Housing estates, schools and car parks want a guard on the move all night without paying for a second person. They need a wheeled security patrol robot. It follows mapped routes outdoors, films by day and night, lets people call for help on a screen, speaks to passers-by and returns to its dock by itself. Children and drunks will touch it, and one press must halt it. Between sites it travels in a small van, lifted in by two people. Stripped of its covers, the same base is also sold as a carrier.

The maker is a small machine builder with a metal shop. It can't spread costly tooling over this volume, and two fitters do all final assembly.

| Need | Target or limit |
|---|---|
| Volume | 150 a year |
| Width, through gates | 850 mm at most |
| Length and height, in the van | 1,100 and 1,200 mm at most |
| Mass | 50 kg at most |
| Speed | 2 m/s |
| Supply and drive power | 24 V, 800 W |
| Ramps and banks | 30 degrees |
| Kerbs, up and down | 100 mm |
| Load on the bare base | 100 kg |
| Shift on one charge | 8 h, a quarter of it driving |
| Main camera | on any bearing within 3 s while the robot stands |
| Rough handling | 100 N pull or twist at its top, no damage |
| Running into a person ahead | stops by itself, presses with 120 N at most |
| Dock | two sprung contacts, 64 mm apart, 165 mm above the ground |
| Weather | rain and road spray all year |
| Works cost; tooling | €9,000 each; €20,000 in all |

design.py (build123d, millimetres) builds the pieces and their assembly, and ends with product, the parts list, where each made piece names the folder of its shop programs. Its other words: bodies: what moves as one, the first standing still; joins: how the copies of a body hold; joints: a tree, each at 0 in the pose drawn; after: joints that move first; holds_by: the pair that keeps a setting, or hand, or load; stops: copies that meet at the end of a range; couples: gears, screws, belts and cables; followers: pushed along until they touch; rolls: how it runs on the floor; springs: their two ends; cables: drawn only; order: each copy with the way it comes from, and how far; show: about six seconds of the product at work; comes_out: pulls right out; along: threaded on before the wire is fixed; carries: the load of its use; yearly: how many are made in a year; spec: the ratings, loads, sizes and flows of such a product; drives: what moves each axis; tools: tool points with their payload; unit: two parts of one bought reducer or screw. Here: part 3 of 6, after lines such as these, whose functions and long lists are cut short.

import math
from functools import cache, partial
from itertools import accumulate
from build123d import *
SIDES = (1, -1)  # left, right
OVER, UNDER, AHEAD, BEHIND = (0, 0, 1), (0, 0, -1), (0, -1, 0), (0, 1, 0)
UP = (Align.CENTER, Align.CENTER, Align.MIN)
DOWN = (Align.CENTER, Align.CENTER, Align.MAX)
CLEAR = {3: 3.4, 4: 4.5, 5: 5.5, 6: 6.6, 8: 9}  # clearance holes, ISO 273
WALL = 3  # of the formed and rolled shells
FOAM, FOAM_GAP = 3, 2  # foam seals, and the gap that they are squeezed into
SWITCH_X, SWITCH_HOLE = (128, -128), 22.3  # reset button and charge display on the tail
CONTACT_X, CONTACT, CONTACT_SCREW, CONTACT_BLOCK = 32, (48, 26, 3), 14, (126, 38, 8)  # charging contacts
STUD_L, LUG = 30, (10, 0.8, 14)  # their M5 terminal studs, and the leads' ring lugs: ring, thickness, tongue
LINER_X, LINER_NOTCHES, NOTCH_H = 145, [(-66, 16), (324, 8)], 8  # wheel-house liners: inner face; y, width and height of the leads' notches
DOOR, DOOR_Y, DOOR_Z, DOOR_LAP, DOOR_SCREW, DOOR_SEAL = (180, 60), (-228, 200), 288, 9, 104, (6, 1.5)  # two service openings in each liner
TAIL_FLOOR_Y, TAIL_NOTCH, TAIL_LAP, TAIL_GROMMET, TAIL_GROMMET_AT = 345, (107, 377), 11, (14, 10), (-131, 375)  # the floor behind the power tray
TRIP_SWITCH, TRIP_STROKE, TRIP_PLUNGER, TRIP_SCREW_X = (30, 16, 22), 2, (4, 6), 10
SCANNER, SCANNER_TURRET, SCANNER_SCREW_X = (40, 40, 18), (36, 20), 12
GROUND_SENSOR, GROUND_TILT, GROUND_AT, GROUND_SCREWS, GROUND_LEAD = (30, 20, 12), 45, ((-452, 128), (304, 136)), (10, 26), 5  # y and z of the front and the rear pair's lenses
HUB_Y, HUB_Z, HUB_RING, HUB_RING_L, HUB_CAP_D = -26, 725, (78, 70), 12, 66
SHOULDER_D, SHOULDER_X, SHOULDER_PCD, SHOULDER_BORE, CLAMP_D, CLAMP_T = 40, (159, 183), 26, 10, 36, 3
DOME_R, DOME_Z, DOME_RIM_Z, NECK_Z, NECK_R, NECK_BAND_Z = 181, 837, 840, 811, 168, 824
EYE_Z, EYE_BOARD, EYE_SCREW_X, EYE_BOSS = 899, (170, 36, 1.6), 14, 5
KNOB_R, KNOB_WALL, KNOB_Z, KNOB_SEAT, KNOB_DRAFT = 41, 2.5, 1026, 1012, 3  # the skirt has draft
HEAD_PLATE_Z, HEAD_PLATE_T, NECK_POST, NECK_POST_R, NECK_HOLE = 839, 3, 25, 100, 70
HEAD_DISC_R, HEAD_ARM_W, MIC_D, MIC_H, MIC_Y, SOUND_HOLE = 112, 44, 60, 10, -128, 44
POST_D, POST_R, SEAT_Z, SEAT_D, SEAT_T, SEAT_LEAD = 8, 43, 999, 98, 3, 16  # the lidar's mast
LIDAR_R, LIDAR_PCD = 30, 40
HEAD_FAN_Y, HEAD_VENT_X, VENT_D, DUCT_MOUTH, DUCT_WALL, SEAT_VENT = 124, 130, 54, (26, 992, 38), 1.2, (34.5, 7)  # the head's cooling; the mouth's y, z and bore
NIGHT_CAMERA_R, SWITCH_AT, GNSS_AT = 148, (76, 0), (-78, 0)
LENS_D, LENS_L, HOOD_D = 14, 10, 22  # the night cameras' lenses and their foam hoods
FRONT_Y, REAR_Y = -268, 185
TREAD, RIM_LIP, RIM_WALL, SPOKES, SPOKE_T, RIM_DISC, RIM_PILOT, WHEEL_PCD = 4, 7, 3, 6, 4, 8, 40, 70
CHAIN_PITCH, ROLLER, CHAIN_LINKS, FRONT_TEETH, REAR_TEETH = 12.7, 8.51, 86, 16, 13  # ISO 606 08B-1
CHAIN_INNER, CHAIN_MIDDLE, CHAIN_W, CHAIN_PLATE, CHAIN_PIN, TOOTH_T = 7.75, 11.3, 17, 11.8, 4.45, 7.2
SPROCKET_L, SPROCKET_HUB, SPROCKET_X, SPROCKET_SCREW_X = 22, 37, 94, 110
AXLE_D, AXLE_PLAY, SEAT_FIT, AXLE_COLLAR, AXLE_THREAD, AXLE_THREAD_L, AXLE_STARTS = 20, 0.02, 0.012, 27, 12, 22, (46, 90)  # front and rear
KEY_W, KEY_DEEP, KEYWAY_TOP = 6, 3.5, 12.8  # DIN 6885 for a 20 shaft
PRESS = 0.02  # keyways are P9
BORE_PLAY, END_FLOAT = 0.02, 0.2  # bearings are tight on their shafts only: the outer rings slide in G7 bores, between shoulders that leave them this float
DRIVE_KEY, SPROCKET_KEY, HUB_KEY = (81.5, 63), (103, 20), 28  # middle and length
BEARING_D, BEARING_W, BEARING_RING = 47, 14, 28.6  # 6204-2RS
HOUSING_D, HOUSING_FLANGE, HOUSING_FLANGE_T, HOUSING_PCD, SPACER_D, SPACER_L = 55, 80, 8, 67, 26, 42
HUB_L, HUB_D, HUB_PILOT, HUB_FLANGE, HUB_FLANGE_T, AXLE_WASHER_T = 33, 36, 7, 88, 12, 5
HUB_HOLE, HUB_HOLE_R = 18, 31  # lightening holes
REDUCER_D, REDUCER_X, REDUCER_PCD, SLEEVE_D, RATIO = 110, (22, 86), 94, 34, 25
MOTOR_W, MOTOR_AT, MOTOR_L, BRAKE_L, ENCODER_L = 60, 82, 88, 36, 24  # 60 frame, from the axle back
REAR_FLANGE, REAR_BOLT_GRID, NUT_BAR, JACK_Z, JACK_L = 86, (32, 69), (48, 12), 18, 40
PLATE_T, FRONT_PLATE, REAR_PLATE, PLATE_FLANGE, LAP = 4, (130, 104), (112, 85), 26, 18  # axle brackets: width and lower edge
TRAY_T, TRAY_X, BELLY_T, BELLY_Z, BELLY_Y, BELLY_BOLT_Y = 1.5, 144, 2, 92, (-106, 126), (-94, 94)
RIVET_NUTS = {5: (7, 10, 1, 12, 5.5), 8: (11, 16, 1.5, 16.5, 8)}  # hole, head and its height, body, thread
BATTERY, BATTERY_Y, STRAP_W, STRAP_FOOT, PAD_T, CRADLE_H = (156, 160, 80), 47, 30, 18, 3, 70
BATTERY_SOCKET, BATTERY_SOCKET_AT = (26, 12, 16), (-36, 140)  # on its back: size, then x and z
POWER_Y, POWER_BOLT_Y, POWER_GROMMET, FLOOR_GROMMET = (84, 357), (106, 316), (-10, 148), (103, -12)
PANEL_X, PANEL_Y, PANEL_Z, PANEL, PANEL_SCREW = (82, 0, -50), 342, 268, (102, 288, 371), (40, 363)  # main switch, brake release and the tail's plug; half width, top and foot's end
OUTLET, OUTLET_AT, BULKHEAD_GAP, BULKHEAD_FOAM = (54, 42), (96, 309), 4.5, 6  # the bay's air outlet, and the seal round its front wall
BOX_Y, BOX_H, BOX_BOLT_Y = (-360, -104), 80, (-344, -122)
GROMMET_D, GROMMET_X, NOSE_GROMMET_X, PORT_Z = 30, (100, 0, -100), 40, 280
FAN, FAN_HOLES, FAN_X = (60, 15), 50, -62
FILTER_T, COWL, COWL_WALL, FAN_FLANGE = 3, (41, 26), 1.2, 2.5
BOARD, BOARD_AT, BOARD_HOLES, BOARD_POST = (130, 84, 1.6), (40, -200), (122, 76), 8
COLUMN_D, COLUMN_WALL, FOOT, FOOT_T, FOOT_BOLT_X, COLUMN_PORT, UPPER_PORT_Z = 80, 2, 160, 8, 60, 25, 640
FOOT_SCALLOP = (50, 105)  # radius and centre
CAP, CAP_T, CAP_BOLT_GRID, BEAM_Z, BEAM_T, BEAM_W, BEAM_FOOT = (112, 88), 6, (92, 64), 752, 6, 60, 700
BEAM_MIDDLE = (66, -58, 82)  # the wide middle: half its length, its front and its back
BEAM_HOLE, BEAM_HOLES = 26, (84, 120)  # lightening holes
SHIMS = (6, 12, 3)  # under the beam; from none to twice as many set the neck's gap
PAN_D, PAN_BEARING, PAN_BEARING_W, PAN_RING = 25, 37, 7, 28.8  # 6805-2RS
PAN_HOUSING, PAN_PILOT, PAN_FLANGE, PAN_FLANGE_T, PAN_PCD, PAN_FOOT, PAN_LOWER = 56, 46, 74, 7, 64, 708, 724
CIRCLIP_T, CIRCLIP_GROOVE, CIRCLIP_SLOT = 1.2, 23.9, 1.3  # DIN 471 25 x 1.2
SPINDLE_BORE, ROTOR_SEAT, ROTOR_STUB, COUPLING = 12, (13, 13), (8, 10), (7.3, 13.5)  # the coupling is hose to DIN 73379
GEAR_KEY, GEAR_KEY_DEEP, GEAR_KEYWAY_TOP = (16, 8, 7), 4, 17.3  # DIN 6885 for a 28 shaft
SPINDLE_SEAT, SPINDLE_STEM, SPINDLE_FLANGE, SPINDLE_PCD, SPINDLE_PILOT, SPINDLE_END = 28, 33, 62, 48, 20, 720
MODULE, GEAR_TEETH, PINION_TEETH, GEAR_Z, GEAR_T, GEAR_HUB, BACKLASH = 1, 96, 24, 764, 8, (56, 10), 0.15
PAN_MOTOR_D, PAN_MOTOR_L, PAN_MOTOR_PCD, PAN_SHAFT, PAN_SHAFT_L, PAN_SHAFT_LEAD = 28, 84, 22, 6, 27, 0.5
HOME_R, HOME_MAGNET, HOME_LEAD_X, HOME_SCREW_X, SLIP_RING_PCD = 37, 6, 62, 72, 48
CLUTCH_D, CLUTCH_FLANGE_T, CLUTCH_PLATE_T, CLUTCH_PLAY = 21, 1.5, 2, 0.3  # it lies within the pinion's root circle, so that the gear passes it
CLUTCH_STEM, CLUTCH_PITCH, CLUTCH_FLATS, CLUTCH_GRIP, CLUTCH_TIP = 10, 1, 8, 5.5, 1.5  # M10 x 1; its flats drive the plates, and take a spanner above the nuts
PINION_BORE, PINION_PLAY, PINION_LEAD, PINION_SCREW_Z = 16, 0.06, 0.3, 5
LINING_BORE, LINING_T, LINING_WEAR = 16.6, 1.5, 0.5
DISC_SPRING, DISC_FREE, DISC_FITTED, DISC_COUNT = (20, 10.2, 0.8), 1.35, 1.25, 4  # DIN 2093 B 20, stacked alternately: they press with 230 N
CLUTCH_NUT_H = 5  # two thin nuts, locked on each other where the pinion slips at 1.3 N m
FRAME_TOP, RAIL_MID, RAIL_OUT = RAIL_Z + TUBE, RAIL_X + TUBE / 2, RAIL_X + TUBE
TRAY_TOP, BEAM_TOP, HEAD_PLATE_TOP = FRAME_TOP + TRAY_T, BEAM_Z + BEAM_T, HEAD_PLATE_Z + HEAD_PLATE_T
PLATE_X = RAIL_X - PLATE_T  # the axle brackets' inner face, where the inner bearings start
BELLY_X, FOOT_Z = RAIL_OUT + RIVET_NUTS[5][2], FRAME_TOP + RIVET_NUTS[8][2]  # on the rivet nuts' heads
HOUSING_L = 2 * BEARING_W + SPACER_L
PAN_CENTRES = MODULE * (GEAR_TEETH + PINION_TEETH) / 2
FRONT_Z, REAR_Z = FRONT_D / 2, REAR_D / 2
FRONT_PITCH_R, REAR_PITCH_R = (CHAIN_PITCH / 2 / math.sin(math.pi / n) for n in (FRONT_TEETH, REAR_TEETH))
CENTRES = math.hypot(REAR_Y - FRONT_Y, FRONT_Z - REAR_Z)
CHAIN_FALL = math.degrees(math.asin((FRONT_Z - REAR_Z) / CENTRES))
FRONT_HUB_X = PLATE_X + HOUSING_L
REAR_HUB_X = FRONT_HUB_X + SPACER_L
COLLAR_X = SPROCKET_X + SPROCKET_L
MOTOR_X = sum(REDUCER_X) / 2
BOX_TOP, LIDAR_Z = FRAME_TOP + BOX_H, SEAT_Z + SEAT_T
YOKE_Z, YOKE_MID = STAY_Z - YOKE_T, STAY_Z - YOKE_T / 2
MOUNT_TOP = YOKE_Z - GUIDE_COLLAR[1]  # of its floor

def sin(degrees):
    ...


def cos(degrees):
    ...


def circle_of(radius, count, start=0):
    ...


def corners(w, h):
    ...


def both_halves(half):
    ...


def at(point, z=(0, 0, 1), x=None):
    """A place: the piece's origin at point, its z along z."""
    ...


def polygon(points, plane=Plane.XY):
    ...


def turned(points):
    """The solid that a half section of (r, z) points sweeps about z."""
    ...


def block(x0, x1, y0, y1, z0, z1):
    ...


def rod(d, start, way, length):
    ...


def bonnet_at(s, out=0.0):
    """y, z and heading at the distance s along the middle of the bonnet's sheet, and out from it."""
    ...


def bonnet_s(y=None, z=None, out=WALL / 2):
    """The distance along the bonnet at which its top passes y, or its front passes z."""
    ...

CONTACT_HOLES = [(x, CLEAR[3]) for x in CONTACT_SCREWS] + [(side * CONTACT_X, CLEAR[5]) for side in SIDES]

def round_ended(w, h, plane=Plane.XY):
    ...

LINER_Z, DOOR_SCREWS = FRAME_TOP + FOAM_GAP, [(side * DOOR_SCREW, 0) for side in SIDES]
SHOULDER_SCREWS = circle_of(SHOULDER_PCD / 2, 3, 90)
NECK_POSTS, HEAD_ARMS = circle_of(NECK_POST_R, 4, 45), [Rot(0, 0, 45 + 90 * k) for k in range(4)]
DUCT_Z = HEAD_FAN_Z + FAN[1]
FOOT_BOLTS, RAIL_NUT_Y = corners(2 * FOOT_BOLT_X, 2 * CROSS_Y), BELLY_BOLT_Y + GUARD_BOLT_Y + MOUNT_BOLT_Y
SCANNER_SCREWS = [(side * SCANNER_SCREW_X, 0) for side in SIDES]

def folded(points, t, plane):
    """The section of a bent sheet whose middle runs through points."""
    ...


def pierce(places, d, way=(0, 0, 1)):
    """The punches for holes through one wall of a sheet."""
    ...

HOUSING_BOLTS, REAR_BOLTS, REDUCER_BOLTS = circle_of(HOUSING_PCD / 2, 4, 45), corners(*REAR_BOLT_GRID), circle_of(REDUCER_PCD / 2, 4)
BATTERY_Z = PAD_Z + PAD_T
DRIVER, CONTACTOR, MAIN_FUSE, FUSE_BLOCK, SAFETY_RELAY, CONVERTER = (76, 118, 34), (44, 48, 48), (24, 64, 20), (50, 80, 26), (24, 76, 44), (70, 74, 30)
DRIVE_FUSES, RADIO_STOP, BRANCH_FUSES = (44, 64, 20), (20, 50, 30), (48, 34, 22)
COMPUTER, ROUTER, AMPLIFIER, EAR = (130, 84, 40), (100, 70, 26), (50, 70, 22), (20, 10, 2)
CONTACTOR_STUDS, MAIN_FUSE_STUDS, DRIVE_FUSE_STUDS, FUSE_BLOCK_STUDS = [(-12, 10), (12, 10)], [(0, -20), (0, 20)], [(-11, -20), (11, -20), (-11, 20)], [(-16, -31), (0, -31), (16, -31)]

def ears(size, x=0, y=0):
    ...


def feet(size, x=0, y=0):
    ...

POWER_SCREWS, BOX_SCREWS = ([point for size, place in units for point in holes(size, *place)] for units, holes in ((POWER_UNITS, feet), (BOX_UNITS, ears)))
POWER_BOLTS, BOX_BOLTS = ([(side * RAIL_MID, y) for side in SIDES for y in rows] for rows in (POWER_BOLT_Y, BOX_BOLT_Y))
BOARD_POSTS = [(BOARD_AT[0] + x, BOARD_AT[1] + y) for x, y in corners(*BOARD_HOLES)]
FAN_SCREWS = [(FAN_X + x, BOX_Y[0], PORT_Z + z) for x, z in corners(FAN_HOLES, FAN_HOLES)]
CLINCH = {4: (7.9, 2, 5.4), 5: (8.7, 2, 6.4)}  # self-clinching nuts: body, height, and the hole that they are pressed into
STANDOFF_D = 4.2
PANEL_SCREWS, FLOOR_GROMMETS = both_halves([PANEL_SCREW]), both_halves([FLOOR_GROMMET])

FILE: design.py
BULKHEAD = (LINER_X - BULKHEAD_GAP, FRAME_TOP + 6, round(bonnet_at(bonnet_s(y=BOX_Y[0], out=-WALL / 2), -WALL / 2)[1]) - BULKHEAD_GAP)  # half width, foot and top


def make_power_tray():
    (front, back), (half, end) = POWER_Y, (size + TAIL_LAP for size in TAIL_NOTCH)
    with BuildPart() as tray:
        extrude(polygon(both_halves([(TRAY_X, front), (TRAY_X, back), (half, back), (half, end)]), Plane.XY.offset(FRAME_TOP)), TRAY_T, dir=OVER)
        for places, d in ((POWER_SCREWS + PANEL_SCREWS, CLEAR[4]), (POWER_BOLTS, CLINCH[5][2]), ([POWER_GROMMET], GROMMET_D)):
            add(pierce([(x, y, FRAME_TOP) for x, y in places], d), mode=Mode.SUBTRACT)
        extrude(slots(Plane((*OUTLET_AT, FRAME_TOP)), 5, 10, OUTLET[1] - 6), 4, both=True, mode=Mode.SUBTRACT)
    return tray.part


def make_switch_panel():
    (half, top, end), y, z = PANEL, PANEL_Y - TRAY_T / 2, TRAY_TOP + TRAY_T / 2
    with BuildPart() as panel:
        extrude(folded([(y, top), (y, z), (end, z)], TRAY_T, Plane.YZ), half, both=True)
        add(pierce([(x, y, PANEL_Z) for x in PANEL_X], SWITCH_HOLE, BEHIND), mode=Mode.SUBTRACT)
        add(pierce([(*place, z) for place in PANEL_SCREWS], CLINCH[4][2]), mode=Mode.SUBTRACT)
    return panel.part


def make_middle_floor():
    """Shuts the bay between the computer's box and the power tray. It is bedded in sealant on the frame, round the column's nuts."""
    with BuildPart() as floor:
        add(block(-TRAY_X, TRAY_X, BOX_Y[1] + 0.5, POWER_Y[0] - 0.5, 0, TRAY_T))
        for places, d in ((FOOT_BOLTS, RIVET_NUTS[8][1] + 1), (FLOOR_GROMMETS, GROMMET_D)):
            with Locations(*places):
                Hole(d / 2)
    return floor.part


def slots(plane, count, pitch, length):
    with BuildSketch(plane) as vents:
        with GridLocations(pitch, 0, count, 1):
            SlotOverall(length, pitch / 2, rotation=90)
    return vents.sketch


def make_box_base():
    """Floor and end walls of the computer's box; the liners are its sides, and the bonnet its roof. The front wall is the bay's bulkhead."""
    (front, back), low = (BOX_Y[0] + TRAY_T / 2, BOX_Y[1] - TRAY_T / 2), FRAME_TOP + TRAY_T / 2
    with BuildPart() as base:
        half, foot, top = BULKHEAD
        extrude(folded([(front, top), (front, low), (back, low), (back, BOX_TOP)], TRAY_T, Plane.YZ), TRAY_X, both=True)
        with Locations(*[(side * LINER_X, front, foot) for side in SIDES]):  # room for the seal
            Box(2 * (LINER_X - half), 2 * TRAY_T, top - foot, align=UP, mode=Mode.SUBTRACT)
        for places, d in ((BOX_SCREWS, CLINCH[4][2]), (BOX_BOLTS, CLINCH[5][2]), (BOARD_POSTS, STANDOFF_D)):
            add(pierce([(x, y, low) for x, y in places], d), mode=Mode.SUBTRACT)
        add(pierce([(NOSE_GROMMET_X, front, PORT_Z), *[(x, back, PORT_Z) for x in GROMMET_X]], GROMMET_D, (0, 1, 0)), mode=Mode.SUBTRACT)
        add(pierce(FAN_SCREWS, CLEAR[4], (0, 1, 0)), mode=Mode.SUBTRACT)
        extrude(slots(Plane((FAN_X, front, PORT_Z), (1, 0, 0), (0, -1, 0)), 5, 10, 40), 4, both=True, mode=Mode.SUBTRACT)  # the fan's inlet
    return base.part


def make_bulkhead_seal():
    half, foot, top = BULKHEAD
    outline = both_halves([(half + BULKHEAD_FOAM, foot), (half + BULKHEAD_FOAM, top + BULKHEAD_FOAM)]) + both_halves([(half, foot), (half, top)])[::-1]
    with BuildPart() as seal:
        extrude(polygon(outline, Plane.XZ.offset(-BOX_Y[0] - TRAY_T / 2)), BULKHEAD_FOAM / 2, both=True)
    return seal.part


def fan_flange(t):
    with BuildPart() as flange:
        with BuildSketch():
            RectangleRounded(FAN[0], FAN[0], 4)
            with Locations(*corners(FAN_HOLES, FAN_HOLES)):
                Circle(CLEAR[4] / 2, mode=Mode.SUBTRACT)
        extrude(amount=t)
    return flange.part


def make_inlet_cowl():
    """Open only at the top, so that the fan draws from under the bonnet and no spray from the road reaches its filter."""
    (w, deep), half = COWL, FAN[0] / 2
    with BuildPart() as cowl:
        add(fan_flange(FAN_FLANGE))
        add(block(-w / 2, w / 2, -half, half, 0, deep))
        add(block(COWL_WALL - w / 2, w / 2 - COWL_WALL, COWL_WALL - half, half, FAN_FLANGE, deep - COWL_WALL), mode=Mode.SUBTRACT)
        Box(w - 2 * COWL_WALL, FAN_HOLES, 2 * FAN_FLANGE, mode=Mode.SUBTRACT)
        add(rod(3, (0, 0, deep - 5), AHEAD, half), mode=Mode.SUBTRACT)  # drain
    return cowl.part


@cache
def make_box_door():
    with BuildPart() as door:
        with BuildSketch():
            RectangleRounded(2 * (DOOR_SCREW + DOOR_LAP), DOOR[1] + 2 * DOOR_LAP, 4)
            with Locations(*DOOR_SCREWS):
                Circle(CLEAR[5] / 2, mode=Mode.SUBTRACT)
        extrude(amount=TRAY_T)
    return door.part


@cache
def make_door_seal():
    """Foam tape on the door, squeezed until the door lies on the rivet nuts' heads."""
    w, t = DOOR_SEAL
    with BuildPart() as seal:
        with BuildSketch():
            RectangleRounded(DOOR[0] + 2 * w, DOOR[1] + 2 * w, 4 + w)
            RectangleRounded(*DOOR, 4, mode=Mode.SUBTRACT)
        extrude(amount=-t)
    return seal.part


def make_contact_block():
    with BuildPart() as pad:
        with BuildSketch():
            RectangleRounded(*CONTACT_BLOCK[:2], 6)
            for x, d in CONTACT_HOLES:
                with Locations((x, 0)):
                    Circle(d / 2, mode=Mode.SUBTRACT)
        extrude(amount=CONTACT_BLOCK[2])
    return pad.part


SUNK_HEAD = 6.72  # ISO 10642 M3


@cache
def make_charging_contact():
    with BuildPart() as contact:
        with BuildSketch():
            RectangleRounded(*CONTACT[:2], 4)
        extrude(amount=CONTACT[2])
        with Locations(*[(side * CONTACT_SCREW, 0, CONTACT[2]) for side in SIDES]):
            CounterSinkHole(CLEAR[3] / 2, SUNK_HEAD / 2, counter_sink_angle=90)
        Hole(2.5)  # M5: the stud is screwed in and soldered, and the lead's lug lies between two nuts on it, so that no plastic carries contact pressure
    return contact.part


@cache
def make_contact_stud():
    return turned([(0, 0), (2.5, 0), (2.5, 0.5 - STUD_L), (2, -STUD_L), (0, -STUD_L)])


@cache
def make_contact_lug():
    d, t, tongue = LUG
    with BuildPart() as lug:
        with BuildSketch():
            Circle(d / 2)
            Rectangle(d / 2, tongue, align=(Align.CENTER, Align.MIN))
            Circle(2.65, mode=Mode.SUBTRACT)
        extrude(amount=t)
    return lug.part

# ================================================================ Drive train; z runs outward along the axle, from the robot's middle


def axle_section(start, hub):
    """The axle's outline from its inner end out. The bearings' seat is 20 k5; sprocket, sleeve and hub slide on."""
    r, slide, collar, thread = (AXLE_D + SEAT_FIT) / 2, (AXLE_D - AXLE_PLAY) / 2, AXLE_COLLAR / 2, AXLE_THREAD / 2
    shoulder, relief = hub + HUB_L + HUB_PILOT - 1, thread - 1.2
    end = shoulder + AXLE_THREAD_L
    return [(slide - 1, start), (slide, start + 1), (slide, COLLAR_X), (collar, COLLAR_X), (collar, PLATE_X), (r, PLATE_X), (r, FRONT_HUB_X), (slide, FRONT_HUB_X + 0.5),
            (slide, shoulder - 1), (slide - 1, shoulder), (relief, shoulder), (relief, shoulder + 3.5), (thread, shoulder + 3.5), (thread, end - 1.2), (relief, end)]


def hub_key(hub):
    return hub + (HUB_L + HUB_PILOT) / 2 - 1, HUB_KEY


FRONT_AXLE, REAR_AXLE = axle_section(AXLE_STARTS[0], FRONT_HUB_X), axle_section(AXLE_STARTS[1], REAR_HUB_X)
FRONT_KEYS, REAR_KEYS = [DRIVE_KEY, hub_key(FRONT_HUB_X)], [SPROCKET_KEY, hub_key(REAR_HUB_X)]
KEY_FLOOR = AXLE_D / 2 - KEY_DEEP


def axle(section, keys):
    with BuildPart() as shaft:
        add(turned([(0, section[0][1]), *section, (0, section[-1][1])]))
        with BuildSketch(Plane.YZ.offset(KEY_FLOOR)):
            for middle, length in keys:
                with Locations((0, middle)):
                    SlotOverall(length, KEY_W - PRESS, rotation=90)
        extrude(amount=KEY_W, mode=Mode.SUBTRACT)
    return shaft.part


@cache
def make_front_axle():
    return axle(FRONT_AXLE, FRONT_KEYS)


@cache
def make_rear_axle():
    return axle(REAR_AXLE, REAR_KEYS)


@cache
def make_key(length, w=KEY_W, h=KEY_W):
    with BuildPart() as key:
        with BuildSketch():
            SlotOverall(length, w)
        extrude(amount=h)
    return key.part


BEARING_SEAT, SEAT_L = (BEARING_D + BORE_PLAY) / 2, BEARING_W + END_FLOAT / 2
HOUSING_INSIDE = [(BEARING_SEAT + 0.5, 0), (BEARING_SEAT, 0.5), (BEARING_SEAT, SEAT_L), (BEARING_D / 2 - 2.5, SEAT_L), (BEARING_D / 2 - 2.5, HOUSING_L - SEAT_L),
                  (BEARING_SEAT, HOUSING_L - SEAT_L), (BEARING_SEAT, HOUSING_L - 0.5), (BEARING_SEAT + 0.5, HOUSING_L)]


def housing_outside(flange):
    r, top = HOUSING_D / 2, PLATE_T + HOUSING_FLANGE_T
    return [(r - 0.5, 0), (r, 0.5), (r, PLATE_T), (flange / 2, PLATE_T), (flange / 2, top), (r, top), (r, HOUSING_L - 0.5), (r - 0.5, HOUSING_L)]


def bearing_housing(flange, bolts):
    with BuildPart() as housing:
        add(turned(housing_outside(flange) + HOUSING_INSIDE[::-1]))
        with Locations(*bolts):
            Hole(CLEAR[5] / 2)
    return housing.part


@cache
def make_bearing_housing():
    return bearing_housing(HOUSING_FLANGE, HOUSING_BOLTS)


@cache
def make_rear_bearing_housing():
    return bearing_housing(REAR_FLANGE, REAR_BOLTS)


SPACER_BORE = AXLE_D + 0.5


@cache
def make_axle_spacer():
    with BuildPart() as spacer:
        Cylinder(SPACER_D / 2, SPACER_L, align=UP)
        Hole(SPACER_BORE / 2)
    return spacer.part


WHEEL_BOLTS, HUB_HOLES = circle_of(WHEEL_PCD / 2, 4, 45), circle_of(HUB_HOLE_R, 4)
HUB_OUTSIDE = [(BEARING_RING / 2 - 0.3, 0), (BEARING_RING / 2 - 0.3, 1), (HUB_D / 2, 3), (HUB_D / 2, HUB_L - HUB_FLANGE_T), (HUB_FLANGE / 2, HUB_L - HUB_FLANGE_T), (HUB_FLANGE / 2, HUB_L),
               (RIM_PILOT / 2 - 0.05, HUB_L), (RIM_PILOT / 2 - 0.05, HUB_L + HUB_PILOT - 0.8), (RIM_PILOT / 2 - 0.85, HUB_L + HUB_PILOT)]
HUB_INSIDE = [(AXLE_D / 2 + 0.5, 0), (AXLE_D / 2, 0.5), (AXLE_D / 2, HUB_L + HUB_PILOT)]


def keyway(z0, z1):
    return block(0, KEYWAY_TOP, -KEY_W / 2, KEY_W / 2, z0, z1)


@cache
def make_wheel_hub():
    with BuildPart() as hub:
        add(turned(HUB_OUTSIDE + HUB_INSIDE[::-1]))
        add(keyway(0, HUB_L + HUB_PILOT), mode=Mode.SUBTRACT)
        with Locations(*WHEEL_BOLTS):  # M8
            Hole(4)
        with Locations(*HUB_HOLES):
            Hole(HUB_HOLE / 2)
    return hub.part


@cache
def make_sprocket(teeth):
    """A tooth gap, the keyway and the set screw lie on +x."""
    p, seat, flank = CHAIN_PITCH / 2 / sin(180 / teeth), 0.505 * ROLLER + 0.05, 0.12 * ROLLER * (teeth + 2)
    span, outside = 70 - 45 / teeth, p + 2.5
    centre = Vector(p - (seat + flank) * cos(span), (seat + flank) * sin(span))  # of the tooth's flank
    end, middle, tip = (centre + Vector(flank, 0).rotate(Axis.Z, turn - span) for turn in (0, 10, 20))
    with BuildSketch() as gap:
        with BuildLine():
            ThreePointArc((p - seat, 0), (p - seat * cos(span / 2), seat * sin(span / 2)), end)
            ThreePointArc(end, middle, tip)
            Polyline(tip, (p + 8, tip.Y), (p + 8, 0))
            mirror(about=Plane.XZ)
        make_face()
    with BuildPart() as sprocket:
        with BuildSketch():
            Circle(outside)
            with PolarLocations(0, teeth):
                add(gap.sketch, mode=Mode.SUBTRACT)
        extrude(amount=TOOTH_T)
        Cylinder(SPROCKET_HUB / 2, SPROCKET_L, align=UP)
        Hole(AXLE_D / 2)
        add(keyway(0, SPROCKET_L), mode=Mode.SUBTRACT)
        add(rod(6, (KEYWAY_TOP - 1, 0, SPROCKET_SCREW_X - SPROCKET_X), (1, 0, 0), SPROCKET_HUB), mode=Mode.SUBTRACT)
    return sprocket.part


# The chain's plane: the front sprocket turns about its origin and the rear one further along x.
CHAIN_PLANE = Plane((0, FRONT_Y, FRONT_Z), x_dir=(0, cos(CHAIN_FALL), -sin(CHAIN_FALL)), z_dir=(1, 0, 0))
CHAIN_LEAN = math.degrees(math.asin((FRONT_PITCH_R - REAR_PITCH_R) / CENTRES))  # of both runs
CHAIN_RUN = (CHAIN_LINKS - (FRONT_TEETH + REAR_TEETH) / 2 - (FRONT_TEETH - REAR_TEETH) * CHAIN_LEAN / 180) / 2
AT_REAR, PAST_REAR, AT_FRONT = accumulate((CHAIN_RUN, REAR_TEETH * (90 - CHAIN_LEAN) / 180, CHAIN_RUN))  # in pitches from pin 0, which leaves the front sprocket


def chain_pin(n):
    if n < AT_REAR:
        return Vector(n * CHAIN_PITCH, FRONT_PITCH_R).rotate(Axis.Z, -CHAIN_LEAN)
    if n < PAST_REAR:
        return Vector(CENTRES, 0) + Vector(0, REAR_PITCH_R).rotate(Axis.Z, -CHAIN_LEAN - (n - AT_REAR) * 360 / REAR_TEETH)
    if n < AT_FRONT:
        return Vector((AT_FRONT - n) * CHAIN_PITCH, -FRONT_PITCH_R).rotate(Axis.Z, CHAIN_LEAN)
    return Vector(0, FRONT_PITCH_R).rotate(Axis.Z, (CHAIN_LINKS - n) * 360 / FRONT_TEETH - CHAIN_LEAN)


@cache
def make_chain():
    pins = [chain_pin(n) for n in range(CHAIN_LINKS)]
    links = [Location((p + q) / 2, (0, 0, math.degrees(math.atan2((q - p).Y, (q - p).X)))) for p, q in zip(pins, pins[1:] + pins[:1])]
    plate = (CHAIN_MIDDLE - CHAIN_INNER) / 2
    with BuildPart() as chain:
        for first, z in ((0, CHAIN_INNER / 2), (1, CHAIN_MIDDLE / 2 + 0.1)):
            with BuildSketch(Plane.XY.offset(z), Plane.XY.offset(-z - plate)):
                with Locations(*links[first::2]):
                    SlotCenterToCenter(CHAIN_PITCH, CHAIN_PLATE)
            extrude(amount=plate)
        with Locations(*pins):
            Cylinder(CHAIN_PIN / 2, CHAIN_W)
            Cylinder(ROLLER / 2, CHAIN_INNER)
    return chain.part


@cache
def make_wheel_reducer():
    """The hypoid reducer's case; its motor flange lies on +x."""
    (inner, outer), r = REDUCER_X, REDUCER_D / 2
    with BuildPart() as case:
        with Locations((0, 0, inner)):
            Cylinder(r, outer - inner, align=UP)
        chamfer(case.edges().filter_by(GeomType.CIRCLE).group_by(Axis.Z)[0], 8)
        with BuildSketch(Plane.YZ.offset(MOTOR_AT)):
            with Locations((0, MOTOR_X)):
                RectangleRounded(MOTOR_W, MOTOR_W, 6)
        extrude(amount=-MOTOR_AT / 2)
        add(rod(REDUCER_D - 12, (0, 0, inner + 12), (0, 0, 1), 32), mode=Mode.SUBTRACT)
        add(rod(18, (0, 0, MOTOR_X), (1, 0, 0), MOTOR_AT), mode=Mode.SUBTRACT)
        Hole(SLEEVE_D / 2 + 0.05)
        with Locations(*[(x, y, outer) for x, y in REDUCER_BOLTS]):  # M6
            Hole(3, 14)
    return case.part


DRIVE_POST_L = PLATE_X - REDUCER_X[1]


@cache
def make_drive_spacer():
    """Screwed into the reducer on the bench. The reducer rides on its axle; three of these take its torque to the bracket."""
    with BuildPart() as post:
        add(hexagon(10, 0, DRIVE_POST_L))
        Cylinder(3, 10, align=DOWN)
        with Locations((0, 0, DRIVE_POST_L)):  # M6
            Hole(3, 12)
    return post.part


@cache
def make_reducer_sleeve():
    """The hollow output with its crown wheel."""
    inner, outer = REDUCER_X
    with BuildPart() as sleeve:
        add(rod(SLEEVE_D, (0, 0, inner), (0, 0, 1), outer - inner))
        add(rod(REDUCER_D - 16, (0, 0, MOTOR_X - 15), (0, 0, 1), 10))
        add(rod(SLEEVE_D + 10, (0, 0, inner + 12.05), (0, 0, 1), 31.9))  # between its bearings
        Hole(AXLE_D / 2)
        add(keyway(inner, outer), mode=Mode.SUBTRACT)
    return sleeve.part


MOTOR_SOCKET = 18  # how far the sockets stand out of motor, brake and encoder


def motor_case(start, length, bore):
    """A length of the servo motor, along z from its flange, with a socket on +x."""
    with BuildPart() as case:
        with BuildSketch(Plane.XY.offset(start)) as outline:
            Rectangle(MOTOR_W, MOTOR_W)
            chamfer(outline.vertices(), 7)
            Circle(bore / 2, mode=Mode.SUBTRACT)
        extrude(amount=length)
        with Locations((MOTOR_W / 2 + MOTOR_SOCKET / 2, 0, start + 10)):
            Box(MOTOR_SOCKET, 14, 16)
    return case.part


@cache
def make_wheel_motor():
    return motor_case(0, MOTOR_L, 30.1)


@cache
def make_wheel_brake():
    return motor_case(MOTOR_L, BRAKE_L, 10.1)


@cache
def make_wheel_encoder():
    with BuildPart() as encoder:
        add(motor_case(MOTOR_L + BRAKE_L, ENCODER_L, 10.1))
        add(rod(20, (0, 0, MOTOR_L + BRAKE_L + ENCODER_L - 3), (0, 0, 1), 3))
    return encoder.part


@cache
def make_wheel_rotor():
    """Pinion, shaft and magnets."""
    end = MOTOR_L + BRAKE_L + ENCODER_L - 4
    return turned([(0, 32 - MOTOR_AT), (4, 32 - MOTOR_AT), (4, 50 - MOTOR_AT), (7, 50 - MOTOR_AT), (7, 10), (15, 10), (15, MOTOR_L - 10), (5, MOTOR_L - 10), (5, end), (0, end)])


# ================================================================ Column and pan joint

COLUMN_Z, CAP_Z = FOOT_Z + FOOT_T, BEAM_Z - SHIMS[2] - CAP_T
COLUMN_BORE = COLUMN_D - 2 * COLUMN_WALL
CAP_BOLTS, PAN_BOLTS, SLIP_RING_BOLTS = corners(*CAP_BOLT_GRID), circle_of(PAN_PCD / 2, 4, 45), circle_of(SLIP_RING_PCD / 2, 3, 90)
PAN_MOTOR_BOLTS = [(x, PAN_CENTRES + y) for x, y in circle_of(PAN_MOTOR_PCD / 2, 4, 45)]
SPINDLE_BOLTS, MAST_POSTS, LIDAR_BOLTS = circle_of(SPINDLE_PCD / 2, 4), circle_of(POST_R, 4, 45), circle_of(LIDAR_PCD / 2, 3, 90)
PAN_UPPER, GEAR_TOP = BEAM_TOP - PAN_BEARING_W, GEAR_Z + GEAR_T + GEAR_HUB[1]
GEAR_SCREW_Z = GEAR_T + GEAR_HUB[1] / 2


def make_column():
    with BuildPart() as column:
        with BuildSketch(Plane.XY.offset(COLUMN_Z)):
            Circle(COLUMN_D / 2)
            Circle(COLUMN_BORE / 2, mode=Mode.SUBTRACT)
        extrude(amount=CAP_Z - COLUMN_Z)
        with Locations(*[at((0, 0, z), (0, 1, 0)) for z in (PORT_Z, UPPER_PORT_Z)]):
            Hole(COLUMN_PORT / 2)
    return column.part


def make_column_foot():
    with BuildPart() as foot:
        with BuildSketch():
            RectangleRounded(FOOT, FOOT, 12)
            with PolarLocations(FOOT_SCALLOP[1], 4):
                Circle(FOOT_SCALLOP[0], mode=Mode.SUBTRACT)
            Circle(COLUMN_BORE / 2 - 4, mode=Mode.SUBTRACT)
            with Locations(*FOOT_BOLTS):
                Circle(CLEAR[8] / 2, mode=Mode.SUBTRACT)
        extrude(amount=FOOT_T)
    return foot.part


def make_column_cap():
    with BuildPart() as cap:
        with BuildSketch():
            RectangleRounded(*CAP, 8)
            Circle(COLUMN_BORE / 2, mode=Mode.SUBTRACT)
            with Locations(*CAP_BOLTS):  # M5
                Circle(2.5, mode=Mode.SUBTRACT)
        extrude(amount=CAP_T)
    return cap.part


def make_shoulder_beam():
    x, z = SHOULDER_X[0] - BEAM_T / 2, BEAM_Z + BEAM_T / 2
    reach, front, back = BEAM_MIDDLE
    section = folded([(-x, BEAM_FOOT), (-x, z), (x, z), (x, BEAM_FOOT)], BEAM_T, Plane.XZ.offset(-HUB_Y))
    half = [(x - 20, HUB_Y - BEAM_W / 2), (x - 20, HUB_Y + BEAM_W / 2), (reach, 44), (24, back)]
    with BuildPart() as beam:
        extrude(section, BEAM_W / 2, both=True)
        extrude(polygon([(reach, front), *half, *[(-u, y) for u, y in half[::-1]], (-reach, front)], Plane.XY.offset(BEAM_Z)), BEAM_T)
        for places, d in (([(0, 0)], PAN_PILOT + 0.3), ([(0, PAN_CENTRES)], 16.3), (PAN_BOLTS, CLEAR[4]), (CAP_BOLTS, CLEAR[5]), (PAN_MOTOR_BOLTS, CLEAR[3]), ([(HOME_LEAD_X, 0)], 6), ([(HOME_SCREW_X, 0)], 3)):
            add(pierce([(u, y, z) for u, y in places], d), mode=Mode.SUBTRACT)
        add(pierce([(side * u, HUB_Y, z) for side in SIDES for u in BEAM_HOLES], BEAM_HOLE), mode=Mode.SUBTRACT)
        for places, d in (([(0, 0)], SHOULDER_BORE), (SHOULDER_SCREWS, 5)):  # M5
            add(pierce([(side * x, HUB_Y + y, HUB_Z + up) for side in SIDES for y, up in places], d, (1, 0, 0)), mode=Mode.SUBTRACT)
    return beam.part


def shoulder_disc(d, length):
    with BuildPart() as disc:
        Cylinder(d / 2, length, align=UP)
        Hole(SHOULDER_BORE / 2)
        with Locations(*SHOULDER_SCREWS):
            Hole(CLEAR[5] / 2)
    return disc.part


@cache
def make_shoulder_spacer():
    return shoulder_disc(SHOULDER_D, SHOULDER_X[1] - SHOULDER_X[0])


@cache
def make_arm_clamp():
    return shoulder_disc(CLAMP_D, CLAMP_T)


PAN_OUTSIDE = [(PAN_HOUSING / 2, PAN_FOOT), (PAN_HOUSING / 2, BEAM_Z - PAN_FLANGE_T), (PAN_FLANGE / 2, BEAM_Z - PAN_FLANGE_T), (PAN_FLANGE / 2, BEAM_Z), (PAN_PILOT / 2, BEAM_Z), (PAN_PILOT / 2, BEAM_TOP - 0.5), (PAN_PILOT / 2 - 0.5, BEAM_TOP)]
PAN_SEAT, PAN_SHOULDER = (PAN_BEARING + BORE_PLAY) / 2, PAN_LOWER + PAN_BEARING_W + END_FLOAT
PAN_INSIDE = [(PAN_BEARING / 2 + 0.5, PAN_FOOT), (PAN_BEARING / 2 + 0.5, PAN_LOWER - 1), (PAN_SEAT, PAN_LOWER), (PAN_SEAT, PAN_SHOULDER), (PAN_BEARING / 2 - 1.5, PAN_SHOULDER),
              (PAN_BEARING / 2 - 1.5, PAN_UPPER), (PAN_SEAT, PAN_UPPER), (PAN_SEAT, BEAM_TOP - 0.4), (PAN_SEAT + 0.4, BEAM_TOP)]


def make_pan_housing():
    with BuildPart() as housing:
        add(turned(PAN_OUTSIDE + PAN_INSIDE[::-1]))
        with Locations(*[(x, y, BEAM_Z) for x, y in PAN_BOLTS]):  # M4
            Hole(2)
        with Locations(*[at((x, y, PAN_FOOT), (0, 0, -1)) for x, y in SLIP_RING_BOLTS]):  # M3
            Hole(1.5, 9)
    return housing.part


GEAR_KEY_Z, GEAR_KEY_FLOOR = (GEAR_Z + GEAR_TOP) / 2 - 1, SPINDLE_SEAT / 2 - GEAR_KEY_DEEP
JOURNAL = (PAN_D + SEAT_FIT) / 2
SPINDLE_OUTSIDE = [(JOURNAL - 0.6, SPINDLE_END), (JOURNAL, SPINDLE_END + 0.6), (JOURNAL, PAN_LOWER - CIRCLIP_SLOT), (CIRCLIP_GROOVE / 2, PAN_LOWER - CIRCLIP_SLOT), (CIRCLIP_GROOVE / 2, PAN_LOWER), (JOURNAL, PAN_LOWER),
                   (JOURNAL, BEAM_TOP), (SPINDLE_SEAT / 2 - 0.02, BEAM_TOP), (SPINDLE_SEAT / 2 - 0.02, GEAR_TOP), (SPINDLE_STEM / 2, GEAR_TOP), (SPINDLE_STEM / 2, HEAD_PLATE_Z - 7),
                   (SPINDLE_FLANGE / 2, HEAD_PLATE_Z - 7), (SPINDLE_FLANGE / 2, HEAD_PLATE_Z), (SPINDLE_PILOT / 2, HEAD_PLATE_Z), (SPINDLE_PILOT / 2, HEAD_PLATE_TOP - 0.6), (SPINDLE_PILOT / 2 - 0.6, HEAD_PLATE_TOP)]
SPINDLE_INSIDE = [(ROTOR_SEAT[0] / 2 + 0.4, SPINDLE_END), (ROTOR_SEAT[0] / 2, SPINDLE_END + 0.4), (ROTOR_SEAT[0] / 2, SPINDLE_END + ROTOR_SEAT[1]), (SPINDLE_BORE / 2, SPINDLE_END + ROTOR_SEAT[1]), (SPINDLE_BORE / 2, HEAD_PLATE_TOP)]


def make_pan_spindle():
    with BuildPart() as spindle:
        add(turned(SPINDLE_OUTSIDE + SPINDLE_INSIDE[::-1]))
        with BuildSketch(Plane.YZ.offset(GEAR_KEY_FLOOR)):
            with Locations((0, GEAR_KEY_Z)):
                SlotOverall(GEAR_KEY[0], GEAR_KEY[1] - PRESS, rotation=90)
        extrude(amount=GEAR_KEY[2], mode=Mode.SUBTRACT)
        with Locations(*[(x, y, HEAD_PLATE_Z) for x, y in SPINDLE_BOLTS]):  # M4
            Hole(2)
    return spindle.part


def spur_teeth(teeth):
    """Involute teeth at 20 degrees, one of them on +x."""
    pitch = MODULE * teeth / 2
    base, root, tip = pitch * cos(20), pitch - 1.25 * MODULE, pitch + MODULE
    roll = lambda r: math.sqrt(max(r / base, 1) ** 2 - 1) - math.acos(min(base / r, 1))
    half = lambda r: math.degrees((math.pi * MODULE / 2 - BACKLASH) / 2 / pitch + roll(pitch) - roll(r))
    flank = [Vector(r, 0).rotate(Axis.Z, half(r)) for r in (root - 0.05, pitch, tip)]
    with BuildSketch() as tooth:
        with BuildLine():
            ThreePointArc(*flank)
            mirror(about=Plane.XZ)
            Line(flank[0], (flank[0].X, -flank[0].Y))
            RadiusArc(flank[2], (flank[2].X, -flank[2].Y), tip)
        make_face()
    with BuildSketch() as wheel:
        Circle(root)
        with PolarLocations(0, teeth):
            add(tooth.sketch)
    return wheel.sketch


def make_pan_gear():
    with BuildPart() as gear:
        extrude(spur_teeth(GEAR_TEETH), GEAR_T)
        Cylinder(GEAR_HUB[0] / 2, GEAR_T + GEAR_HUB[1], align=UP)
        Hole(SPINDLE_SEAT / 2)
        add(rod(5, (0, 0, GEAR_SCREW_Z), (1, 0, 0), GEAR_HUB[0]), mode=Mode.SUBTRACT)  # M5
        add(block(0, GEAR_KEYWAY_TOP, -GEAR_KEY[1] / 2, GEAR_KEY[1] / 2, 0, GEAR_TOP - GEAR_Z), mode=Mode.SUBTRACT)
        with Locations((HOME_R, 0, GEAR_T)):  # M6, for the home magnet
            Hole(HOME_MAGNET / 2)
    return gear.part


def make_pan_pinion():
    """The clutch's linings drive it by its faces, and let it slip when the head is twisted by hand. Gear and home magnet stay keyed to the head."""
    with BuildPart() as pinion:
        extrude(spur_teeth(PINION_TEETH), GEAR_T)
        Hole(PINION_BORE / 2)
        chamfer([edge for edge in pinion.edges() if edge.is_closed], PINION_LEAD)
    return pinion.part


# The clutch's heights, from the pinion's underside
LINING_Z = (-LINING_T, GEAR_T)
DISC_Z = GEAR_T + LINING_T + CLUTCH_PLATE_T
CLUTCH_PLATE_Z = (GEAR_T + LINING_T, DISC_Z + DISC_COUNT * DISC_FITTED)
CLUTCH_NUT_Z = [CLUTCH_PLATE_Z[1] + CLUTCH_PLATE_T + k * CLUTCH_NUT_H for k in range(2)]
CLUTCH_FOOT, CLUTCH_STEP, CLUTCH_TOP = -LINING_T - CLUTCH_FLANGE_T, CLUTCH_PLATE_Z[0] - LINING_WEAR, CLUTCH_NUT_Z[1] + CLUTCH_NUT_H + CLUTCH_GRIP
PAN_SHAFT_END, CLUTCH_JOURNAL = BEAM_Z + PAN_SHAFT_L - GEAR_Z, (PINION_BORE - PINION_PLAY) / 2
CLUTCH_OUTSIDE = [(CLUTCH_STEM / 2 - CLUTCH_TIP, CLUTCH_TOP), (CLUTCH_STEM / 2, CLUTCH_TOP - CLUTCH_TIP), (CLUTCH_STEM / 2, CLUTCH_STEP), (CLUTCH_JOURNAL - PINION_LEAD, CLUTCH_STEP),
                  (CLUTCH_JOURNAL, CLUTCH_STEP - PINION_LEAD), (CLUTCH_JOURNAL, -LINING_T), (CLUTCH_D / 2, -LINING_T), (CLUTCH_D / 2, CLUTCH_FOOT)]
CLUTCH_INSIDE = [(PAN_SHAFT / 2 + PAN_SHAFT_LEAD, CLUTCH_FOOT), (PAN_SHAFT / 2, CLUTCH_FOOT + PAN_SHAFT_LEAD), (PAN_SHAFT / 2, PAN_SHAFT_END - PAN_SHAFT_LEAD), (PAN_SHAFT / 2 - 0.1, PAN_SHAFT_END), (0, PAN_SHAFT_END)]


def make_clutch_hub():
    """Its bore's floor stops on the end of the motor's shaft, and a set screw under the pinion bears on the shaft's flat."""
    with BuildPart() as hub:
        add(turned([(0, CLUTCH_TOP), *CLUTCH_OUTSIDE, *CLUTCH_INSIDE]))
        with Locations(*[(0, side * (CLUTCH_FLATS + CLUTCH_STEM) / 2, CLUTCH_STEP) for side in SIDES]):
            Box(CLUTCH_STEM, CLUTCH_STEM, CLUTCH_TOP - CLUTCH_STEP, align=UP, mode=Mode.SUBTRACT)
        add(rod(3, (0, 0, PINION_SCREW_Z), (1, 0, 0), PINION_BORE), mode=Mode.SUBTRACT)  # M3
    return hub.part


@cache
def make_clutch_lining():
    """It runs dry."""
    with BuildPart() as lining:
        Cylinder(CLUTCH_D / 2, LINING_T, align=UP)
        Hole(LINING_BORE / 2)
    return lining.part


@cache
def make_clutch_plate():
    """Slides on the hub's flats. One presses the upper lining; the other keeps the springs from turning the nuts."""
    with BuildPart() as plate:
        with BuildSketch():
            Circle(CLUTCH_D / 2)
        extrude(amount=CLUTCH_PLATE_T)
        with BuildSketch():
            Circle((CLUTCH_STEM + CLUTCH_PLAY) / 2)
            Rectangle(CLUTCH_D, CLUTCH_FLATS + CLUTCH_PLAY, mode=Mode.INTERSECT)
        extrude(amount=CLUTCH_PLATE_T, mode=Mode.SUBTRACT)
    return plate.part


@cache
def make_clutch_spring():
    """One disc, as it is squeezed; its outer edge stands on z = 0."""
    outside, bore, t = DISC_SPRING
    return turned([(outside / 2, 0), (outside / 2, t), (bore / 2, DISC_FITTED), (bore / 2, DISC_FITTED - t)])


def make_pan_motor():
    r = PAN_MOTOR_D / 2
    with BuildPart() as motor:
        add(turned([(0, -PAN_MOTOR_L), (r - 1.5, -PAN_MOTOR_L), (r - 1.5, -71), (r - 0.2, -71), (r - 0.2, -33), (r, -33), (r, 0), (8, 0), (8, 2), (3.05, 2), (3.05, -6), (0, -6)]))
        with Locations(*circle_of(PAN_MOTOR_PCD / 2, 4, 45)):  # M3
            Hole(1.5, 6)
    return motor.part


def make_pan_motor_shaft():
    with BuildPart() as shaft:
        add(rod(PAN_SHAFT, (0, 0, -5), (0, 0, 1), PAN_SHAFT_L + 5))
        chamfer(shaft.edges().sort_by(Axis.Z)[-1], PAN_SHAFT_LEAD)
        add(block(PAN_SHAFT / 2 - 0.5, 4, -4, 4, PAN_SHAFT_L - 12, PAN_SHAFT_L), mode=Mode.SUBTRACT)
    return shaft.part


SLIP_RING_L = 30


def make_slip_ring():
    with BuildPart() as ring:
        add(turned([(0, -SLIP_RING_L), (11, -SLIP_RING_L), (11, -2.5), (PAN_HOUSING / 2, -2.5), (PAN_HOUSING / 2, 0), (4.05, 0), (4.05, -20), (0, -20)]))
        with Locations(*SLIP_RING_BOLTS):
            Hole(CLEAR[3] / 2)
    return ring.part


SLIP_ROTOR_TOP = PAN_FOOT + ROTOR_STUB[1]


def make_slip_ring_rotor():
    d, top = ROTOR_STUB
    return turned([(0, -19), (d / 2, -19), (d / 2, top - 1), (d / 2 - 1, top), (0, top)])


def make_slip_ring_coupling():
    """A rubber sleeve, stretched over the rotor and squeezed into the spindle; it drives the rotor without loading its bearings."""
    return make_ring(*COUPLING, PAN_FOOT + 1, SPINDLE_END + ROTOR_SEAT[1])


def make_home_sensor():
    with BuildPart() as sensor:
        add(block(HOME_R - 5, HOME_SCREW_X + 6, -6, 6, 0, 4))
        with Locations((HOME_SCREW_X, 0)):
            Hole(CLEAR[3] / 2)
    return sensor.part


# ================================================================ Inside the head

NIGHT_CAMERA, HEAD_SWITCH, GNSS = (32, 32, 32), (44, 80, 22), (48, 48, 14)
NIGHT_CAMERA_AT = [arm * Pos(NIGHT_CAMERA_R, 0, HEAD_PLATE_TOP) for arm in HEAD_ARMS]
HEAD_SCREWS = [tuple((place * Pos(*foot)).position)[:2] for place in NIGHT_CAMERA_AT for foot in feet(NIGHT_CAMERA)] + feet(HEAD_SWITCH, *SWITCH_AT) + feet(GNSS, *GNSS_AT)


def make_head_plate():
    with BuildPart() as plate:
        with BuildSketch():
            with PolarLocations(0, 2, 45, 180):
                Rectangle(2 * DOME_R, HEAD_ARM_W)
            Circle(DOME_R - WALL - 0.6, mode=Mode.INTERSECT)  # the arms' ends centre the dome
            Circle(HEAD_DISC_R)
            Circle(SPINDLE_PILOT / 2 + 0.15, mode=Mode.SUBTRACT)
            with Locations(*SPINDLE_BOLTS, *MAST_POSTS, *NECK_POSTS, *HEAD_SCREWS):
                Circle(CLEAR[4] / 2, mode=Mode.SUBTRACT)
            with Locations((0, -75)):  # the microphones' lead
                Circle(24, mode=Mode.SUBTRACT)
            with Locations((0, HEAD_FAN_Y)):  # the duct
                RectangleRounded(FAN[0] + 10, 2 * FAN[0], 20, mode=Mode.SUBTRACT)
        extrude(amount=HEAD_PLATE_T)
    return plate.part


POST_L, POST_THREAD = SEAT_Z - HEAD_PLATE_TOP, 10


@cache
def make_mast_post():
    with BuildPart() as post:
        Cylinder(POST_D / 2, POST_L, align=UP)
        with Locations(at((0, 0, 0), (0, 0, -1)), (0, 0, POST_L)):  # M4
            Hole(2, POST_THREAD)
    return post.part


def make_lidar_seat():
    """It lies under the dome's skin, so that only the dome itself bounds the lidar's view, 16 degrees below level."""
    with BuildPart() as seat:
        Cylinder(SEAT_D / 2, SEAT_T, align=UP)
        Hole(SEAT_LEAD / 2)
        with Locations(*MAST_POSTS, *LIDAR_BOLTS):
            Hole(CLEAR[4] / 2)
        with Locations(*[place for start in (-18, 0, 18) for place in circle_of(SEAT_VENT[0], 4, start)]):  # air for the knob
            Hole(SEAT_VENT[1] / 2)
    return seat.part


def make_head_duct():
    """Leads the fan's air up to the lidar, from where it falls past the cameras to the vents in the neck."""
    y, z, mouth = DUCT_MOUTH
    with BuildPart() as duct:
        add(fan_flange(FAN_FLANGE))
        for wall, mode in ((DUCT_WALL, Mode.ADD), (0, Mode.SUBTRACT)):
            for centre, d in (((0, 0, FAN_FLANGE), VENT_D), ((0, y - HEAD_FAN_Y, z - DUCT_Z), mouth)):
                with BuildSketch(Plane(centre)):
                    Circle(d / 2 + wall)
            loft(ruled=True, mode=mode)
        Cylinder(VENT_D / 2, FAN_FLANGE, align=UP, mode=Mode.SUBTRACT)
    return duct.part


def make_lidar():
    rise = KNOB_Z - LIDAR_Z
    with BuildPart() as lidar:
        Cylinder(LIDAR_R, rise + LIDAR_R, align=UP)
        fillet(lidar.edges().group_by(Axis.Z)[-1], LIDAR_R - 2)
        with Locations(*[at((x, y, 0), (0, 0, -1)) for x, y in LIDAR_BOLTS]):  # M4
            Hole(2, 8)
    return lidar.part


def board(size, holes):
    with BuildPart() as laminate:
        with BuildSketch():
            RectangleRounded(*size[:2], 3)
            with Locations(*holes):
                Circle(1.6, mode=Mode.SUBTRACT)
        extrude(amount=size[2])
    return laminate.part


EYE_BOARD_HOLES = [(side * EYE_SCREW_X, 0) for side in SIDES]


def make_eye_board():
    return board(EYE_BOARD, EYE_BOARD_HOLES)


def make_motion_board():
    return board(BOARD, corners(*BOARD_HOLES))

# ================================================================ Bought units


def case(size, fins=0, studs=(), sockets=(), eared=False):
    """A unit's case, with two M4 holes underneath or two ears, and fins, studs and sockets on top."""
    w, length, h = size
    with BuildPart() as unit:
        with BuildSketch():
            RectangleRounded(w, length, 3)
        extrude(amount=h)
        if fins:
            with Locations((0, 0, h)), GridLocations(w / (fins + 1), 0, fins, 1):
                Box(w / (fins + 1) / 2, length, h / 4, align=DOWN, mode=Mode.SUBTRACT)
        for x, y in studs:
            add(rod(10, (x, y, h - h / 4), (0, 0, 1), h / 4 + TERMINAL_H))
        for x, y, across, along in sockets:
            add(block(x - across / 2, x + across / 2, y - along / 2, y + along / 2, h - h / 4, h + TERMINAL_H))
        if eared:
            Box(EAR[0], length + 2 * EAR[1], EAR[2], align=UP)
        with Locations(*[at((x, y, 0), (0, 0, -1)) for x, y in (ears if eared else feet)(size)]):
            Hole(CLEAR[4] / 2 if eared else 2, 8)
    return unit.part


TERMINAL_H = 6


@cache
def make_servo_driver():
    return case(DRIVER, 7, sockets=[(0, -50, 68, 14), (0, 50, 68, 14)])


def make_contactor():
    return case(CONTACTOR, studs=CONTACTOR_STUDS, sockets=[(0, -14, 14, 8)])


def make_main_fuse():
    return case(MAIN_FUSE, studs=MAIN_FUSE_STUDS)


def make_drive_fuses():
    return case(DRIVE_FUSES, studs=DRIVE_FUSE_STUDS)


def make_radio_stop():
    return case(RADIO_STOP, sockets=[(0, side * 18, 16, 10) for side in SIDES])


def make_fuse_block():
    return case(FUSE_BLOCK, studs=FUSE_BLOCK_STUDS, sockets=[(-17, 10, 10, 54), (0, 10, 16, 54), (17, 10, 10, 54)])


def make_branch_fuses():
    return case(BRANCH_FUSES, sockets=[(0, -10, 46, 10), (0, 7, 42, 14)])


@cache
def make_terminal_boot():
    return turned([(4.8, 0), (6.5, 0), (6.5, TERMINAL_H + 2), (5, TERMINAL_H + 6), (3.9, TERMINAL_H + 6), (3.9, TERMINAL_H + 1), (4.8, TERMINAL_H)])


def make_safety_relay():
    return case(SAFETY_RELAY, sockets=[(0, -28, 20, 14), (0, 28, 20, 14)])


def make_converter():
    return case(CONVERTER, 7, sockets=[(0, -29, 62, 12), (0, 29, 20, 12)])


def make_computer():
    return case(COMPUTER, 11, sockets=[(0, 32, 120, 16)], eared=True)


def make_router():
    return case(ROUTER, sockets=[(0, 24, 84, 16), (-32, -26, 10, 10)], eared=True)


def make_amplifier():
    return case(AMPLIFIER, 3, sockets=[(0, -28, 40, 10), (0, 28, 40, 10)], eared=True)


def make_head_switch():
    return case(HEAD_SWITCH, sockets=[(-11, 0, 16, 72), (11, 0, 16, 72)])


def make_satellite_receiver():
    return case(GNSS, sockets=[(0, 0, 25, 25)])


@cache
def make_night_camera():
    w, _, h = NIGHT_CAMERA
    with BuildPart() as camera:
        add(case(NIGHT_CAMERA))
        add(rod(LENS_D, (w / 2, 0, h / 2), (1, 0, 0), LENS_L))
        add([rod(5, (w / 2, y, h / 2 + z), (1, 0, 0), 3) for y, z in corners(20, 20)])  # infrared lamps
    return camera.part


@cache
def make_lens_hood():
    """Black foam from the camera's face to the dome, drawn before the dome squeezes it. It keeps the lamps' and the crown's light out of the lens."""
    w, _, h = NIGHT_CAMERA
    rise = HEAD_PLATE_TOP + h / 2 - DOME_Z
    reach = math.sqrt((DOME_R - WALL) ** 2 - rise**2)
    with BuildPart() as hood:
        add(rod(HOOD_D, (w / 2, 0, h / 2), (1, 0, 0), HOOD_D))
        add(rod(LENS_D, (w / 2, 0, h / 2), (1, 0, 0), HOOD_D), mode=Mode.SUBTRACT)
        split(bisect_by=Plane((reach + FOAM - FOAM_GAP - NIGHT_CAMERA_R, 0, h / 2), z_dir=(reach, 0, rise)), keep=Keep.BOTTOM)
    return hood.part


def make_battery():
    x, z = BATTERY_SOCKET_AT
    with BuildPart() as battery:
        Box(*BATTERY, align=UP)
        fillet(battery.edges(), 4)
        with Locations(*[(side * x, BATTERY[1] / 2, z - BATTERY_Z) for side in SIDES]):  # keyed sockets: main and charging
            Box(*BATTERY_SOCKET, align=(Align.CENTER, Align.MIN, Align.CENTER))
    return battery.part


def make_scanner():
    w, length, h = SCANNER
    with BuildPart() as scanner:
        with BuildSketch():
            RectangleRounded(w, length, 6)
        extrude(amount=h)
        with Locations((0, 0, h)):
            Cylinder(SCANNER_TURRET[0] / 2, SCANNER_TURRET[1], align=UP)
        with Locations(*[at((x, y, 0), UNDER) for x, y in SCANNER_SCREWS]):  # M4
            Hole(2, 8)
    return scanner.part


@cache
def make_ground_sensor():
    """It looks along -x from its origin, out under the skirt: from 15 to 75 degrees down, and 30 to each side."""
    length, h, w = GROUND_SENSOR
    with BuildPart() as sensor:
        add(block(0, length, -h / 2, h / 2, 0, w))
        fillet(sensor.edges().filter_by(Axis.Z), 2)
        add(rod(w - 4, (0, 0, w / 2), (1, 0, 0), 0.5), mode=Mode.SUBTRACT)
        with Locations(*[at((x, 0, 0), UNDER) for x in GROUND_SCREWS]):  # M3
            Hole(1.5, 8)
    return sensor.part


TRIP_FACE = Plane((0, TRIP_SWITCH[1] / 2, YOKE_MID - MOUNT_TOP), z_dir=BEHIND)


@cache
def make_bumper_switch():
    """The yoke holds its plunger in, and its contacts closed; a push on the bumper, a lost spring or a cut lead opens the bumper's circuit."""
    with BuildPart() as switch:
        Box(*TRIP_SWITCH, align=UP)
        with Locations(TRIP_FACE):
            Hole(TRIP_PLUNGER[0] / 2 + 0.05, TRIP_PLUNGER[1])
        with Locations(*[at((side * TRIP_SCREW_X, 0, 0), UNDER) for side in SIDES]):  # M3
            Hole(1.5, 8)
    return switch.part


@cache
def make_bumper_plunger():
    d, length = TRIP_PLUNGER
    with BuildPart() as plunger:
        extrude(round_ended(d, d, TRIP_FACE.offset(TRIP_STROKE)), -length)
    return plunger.part
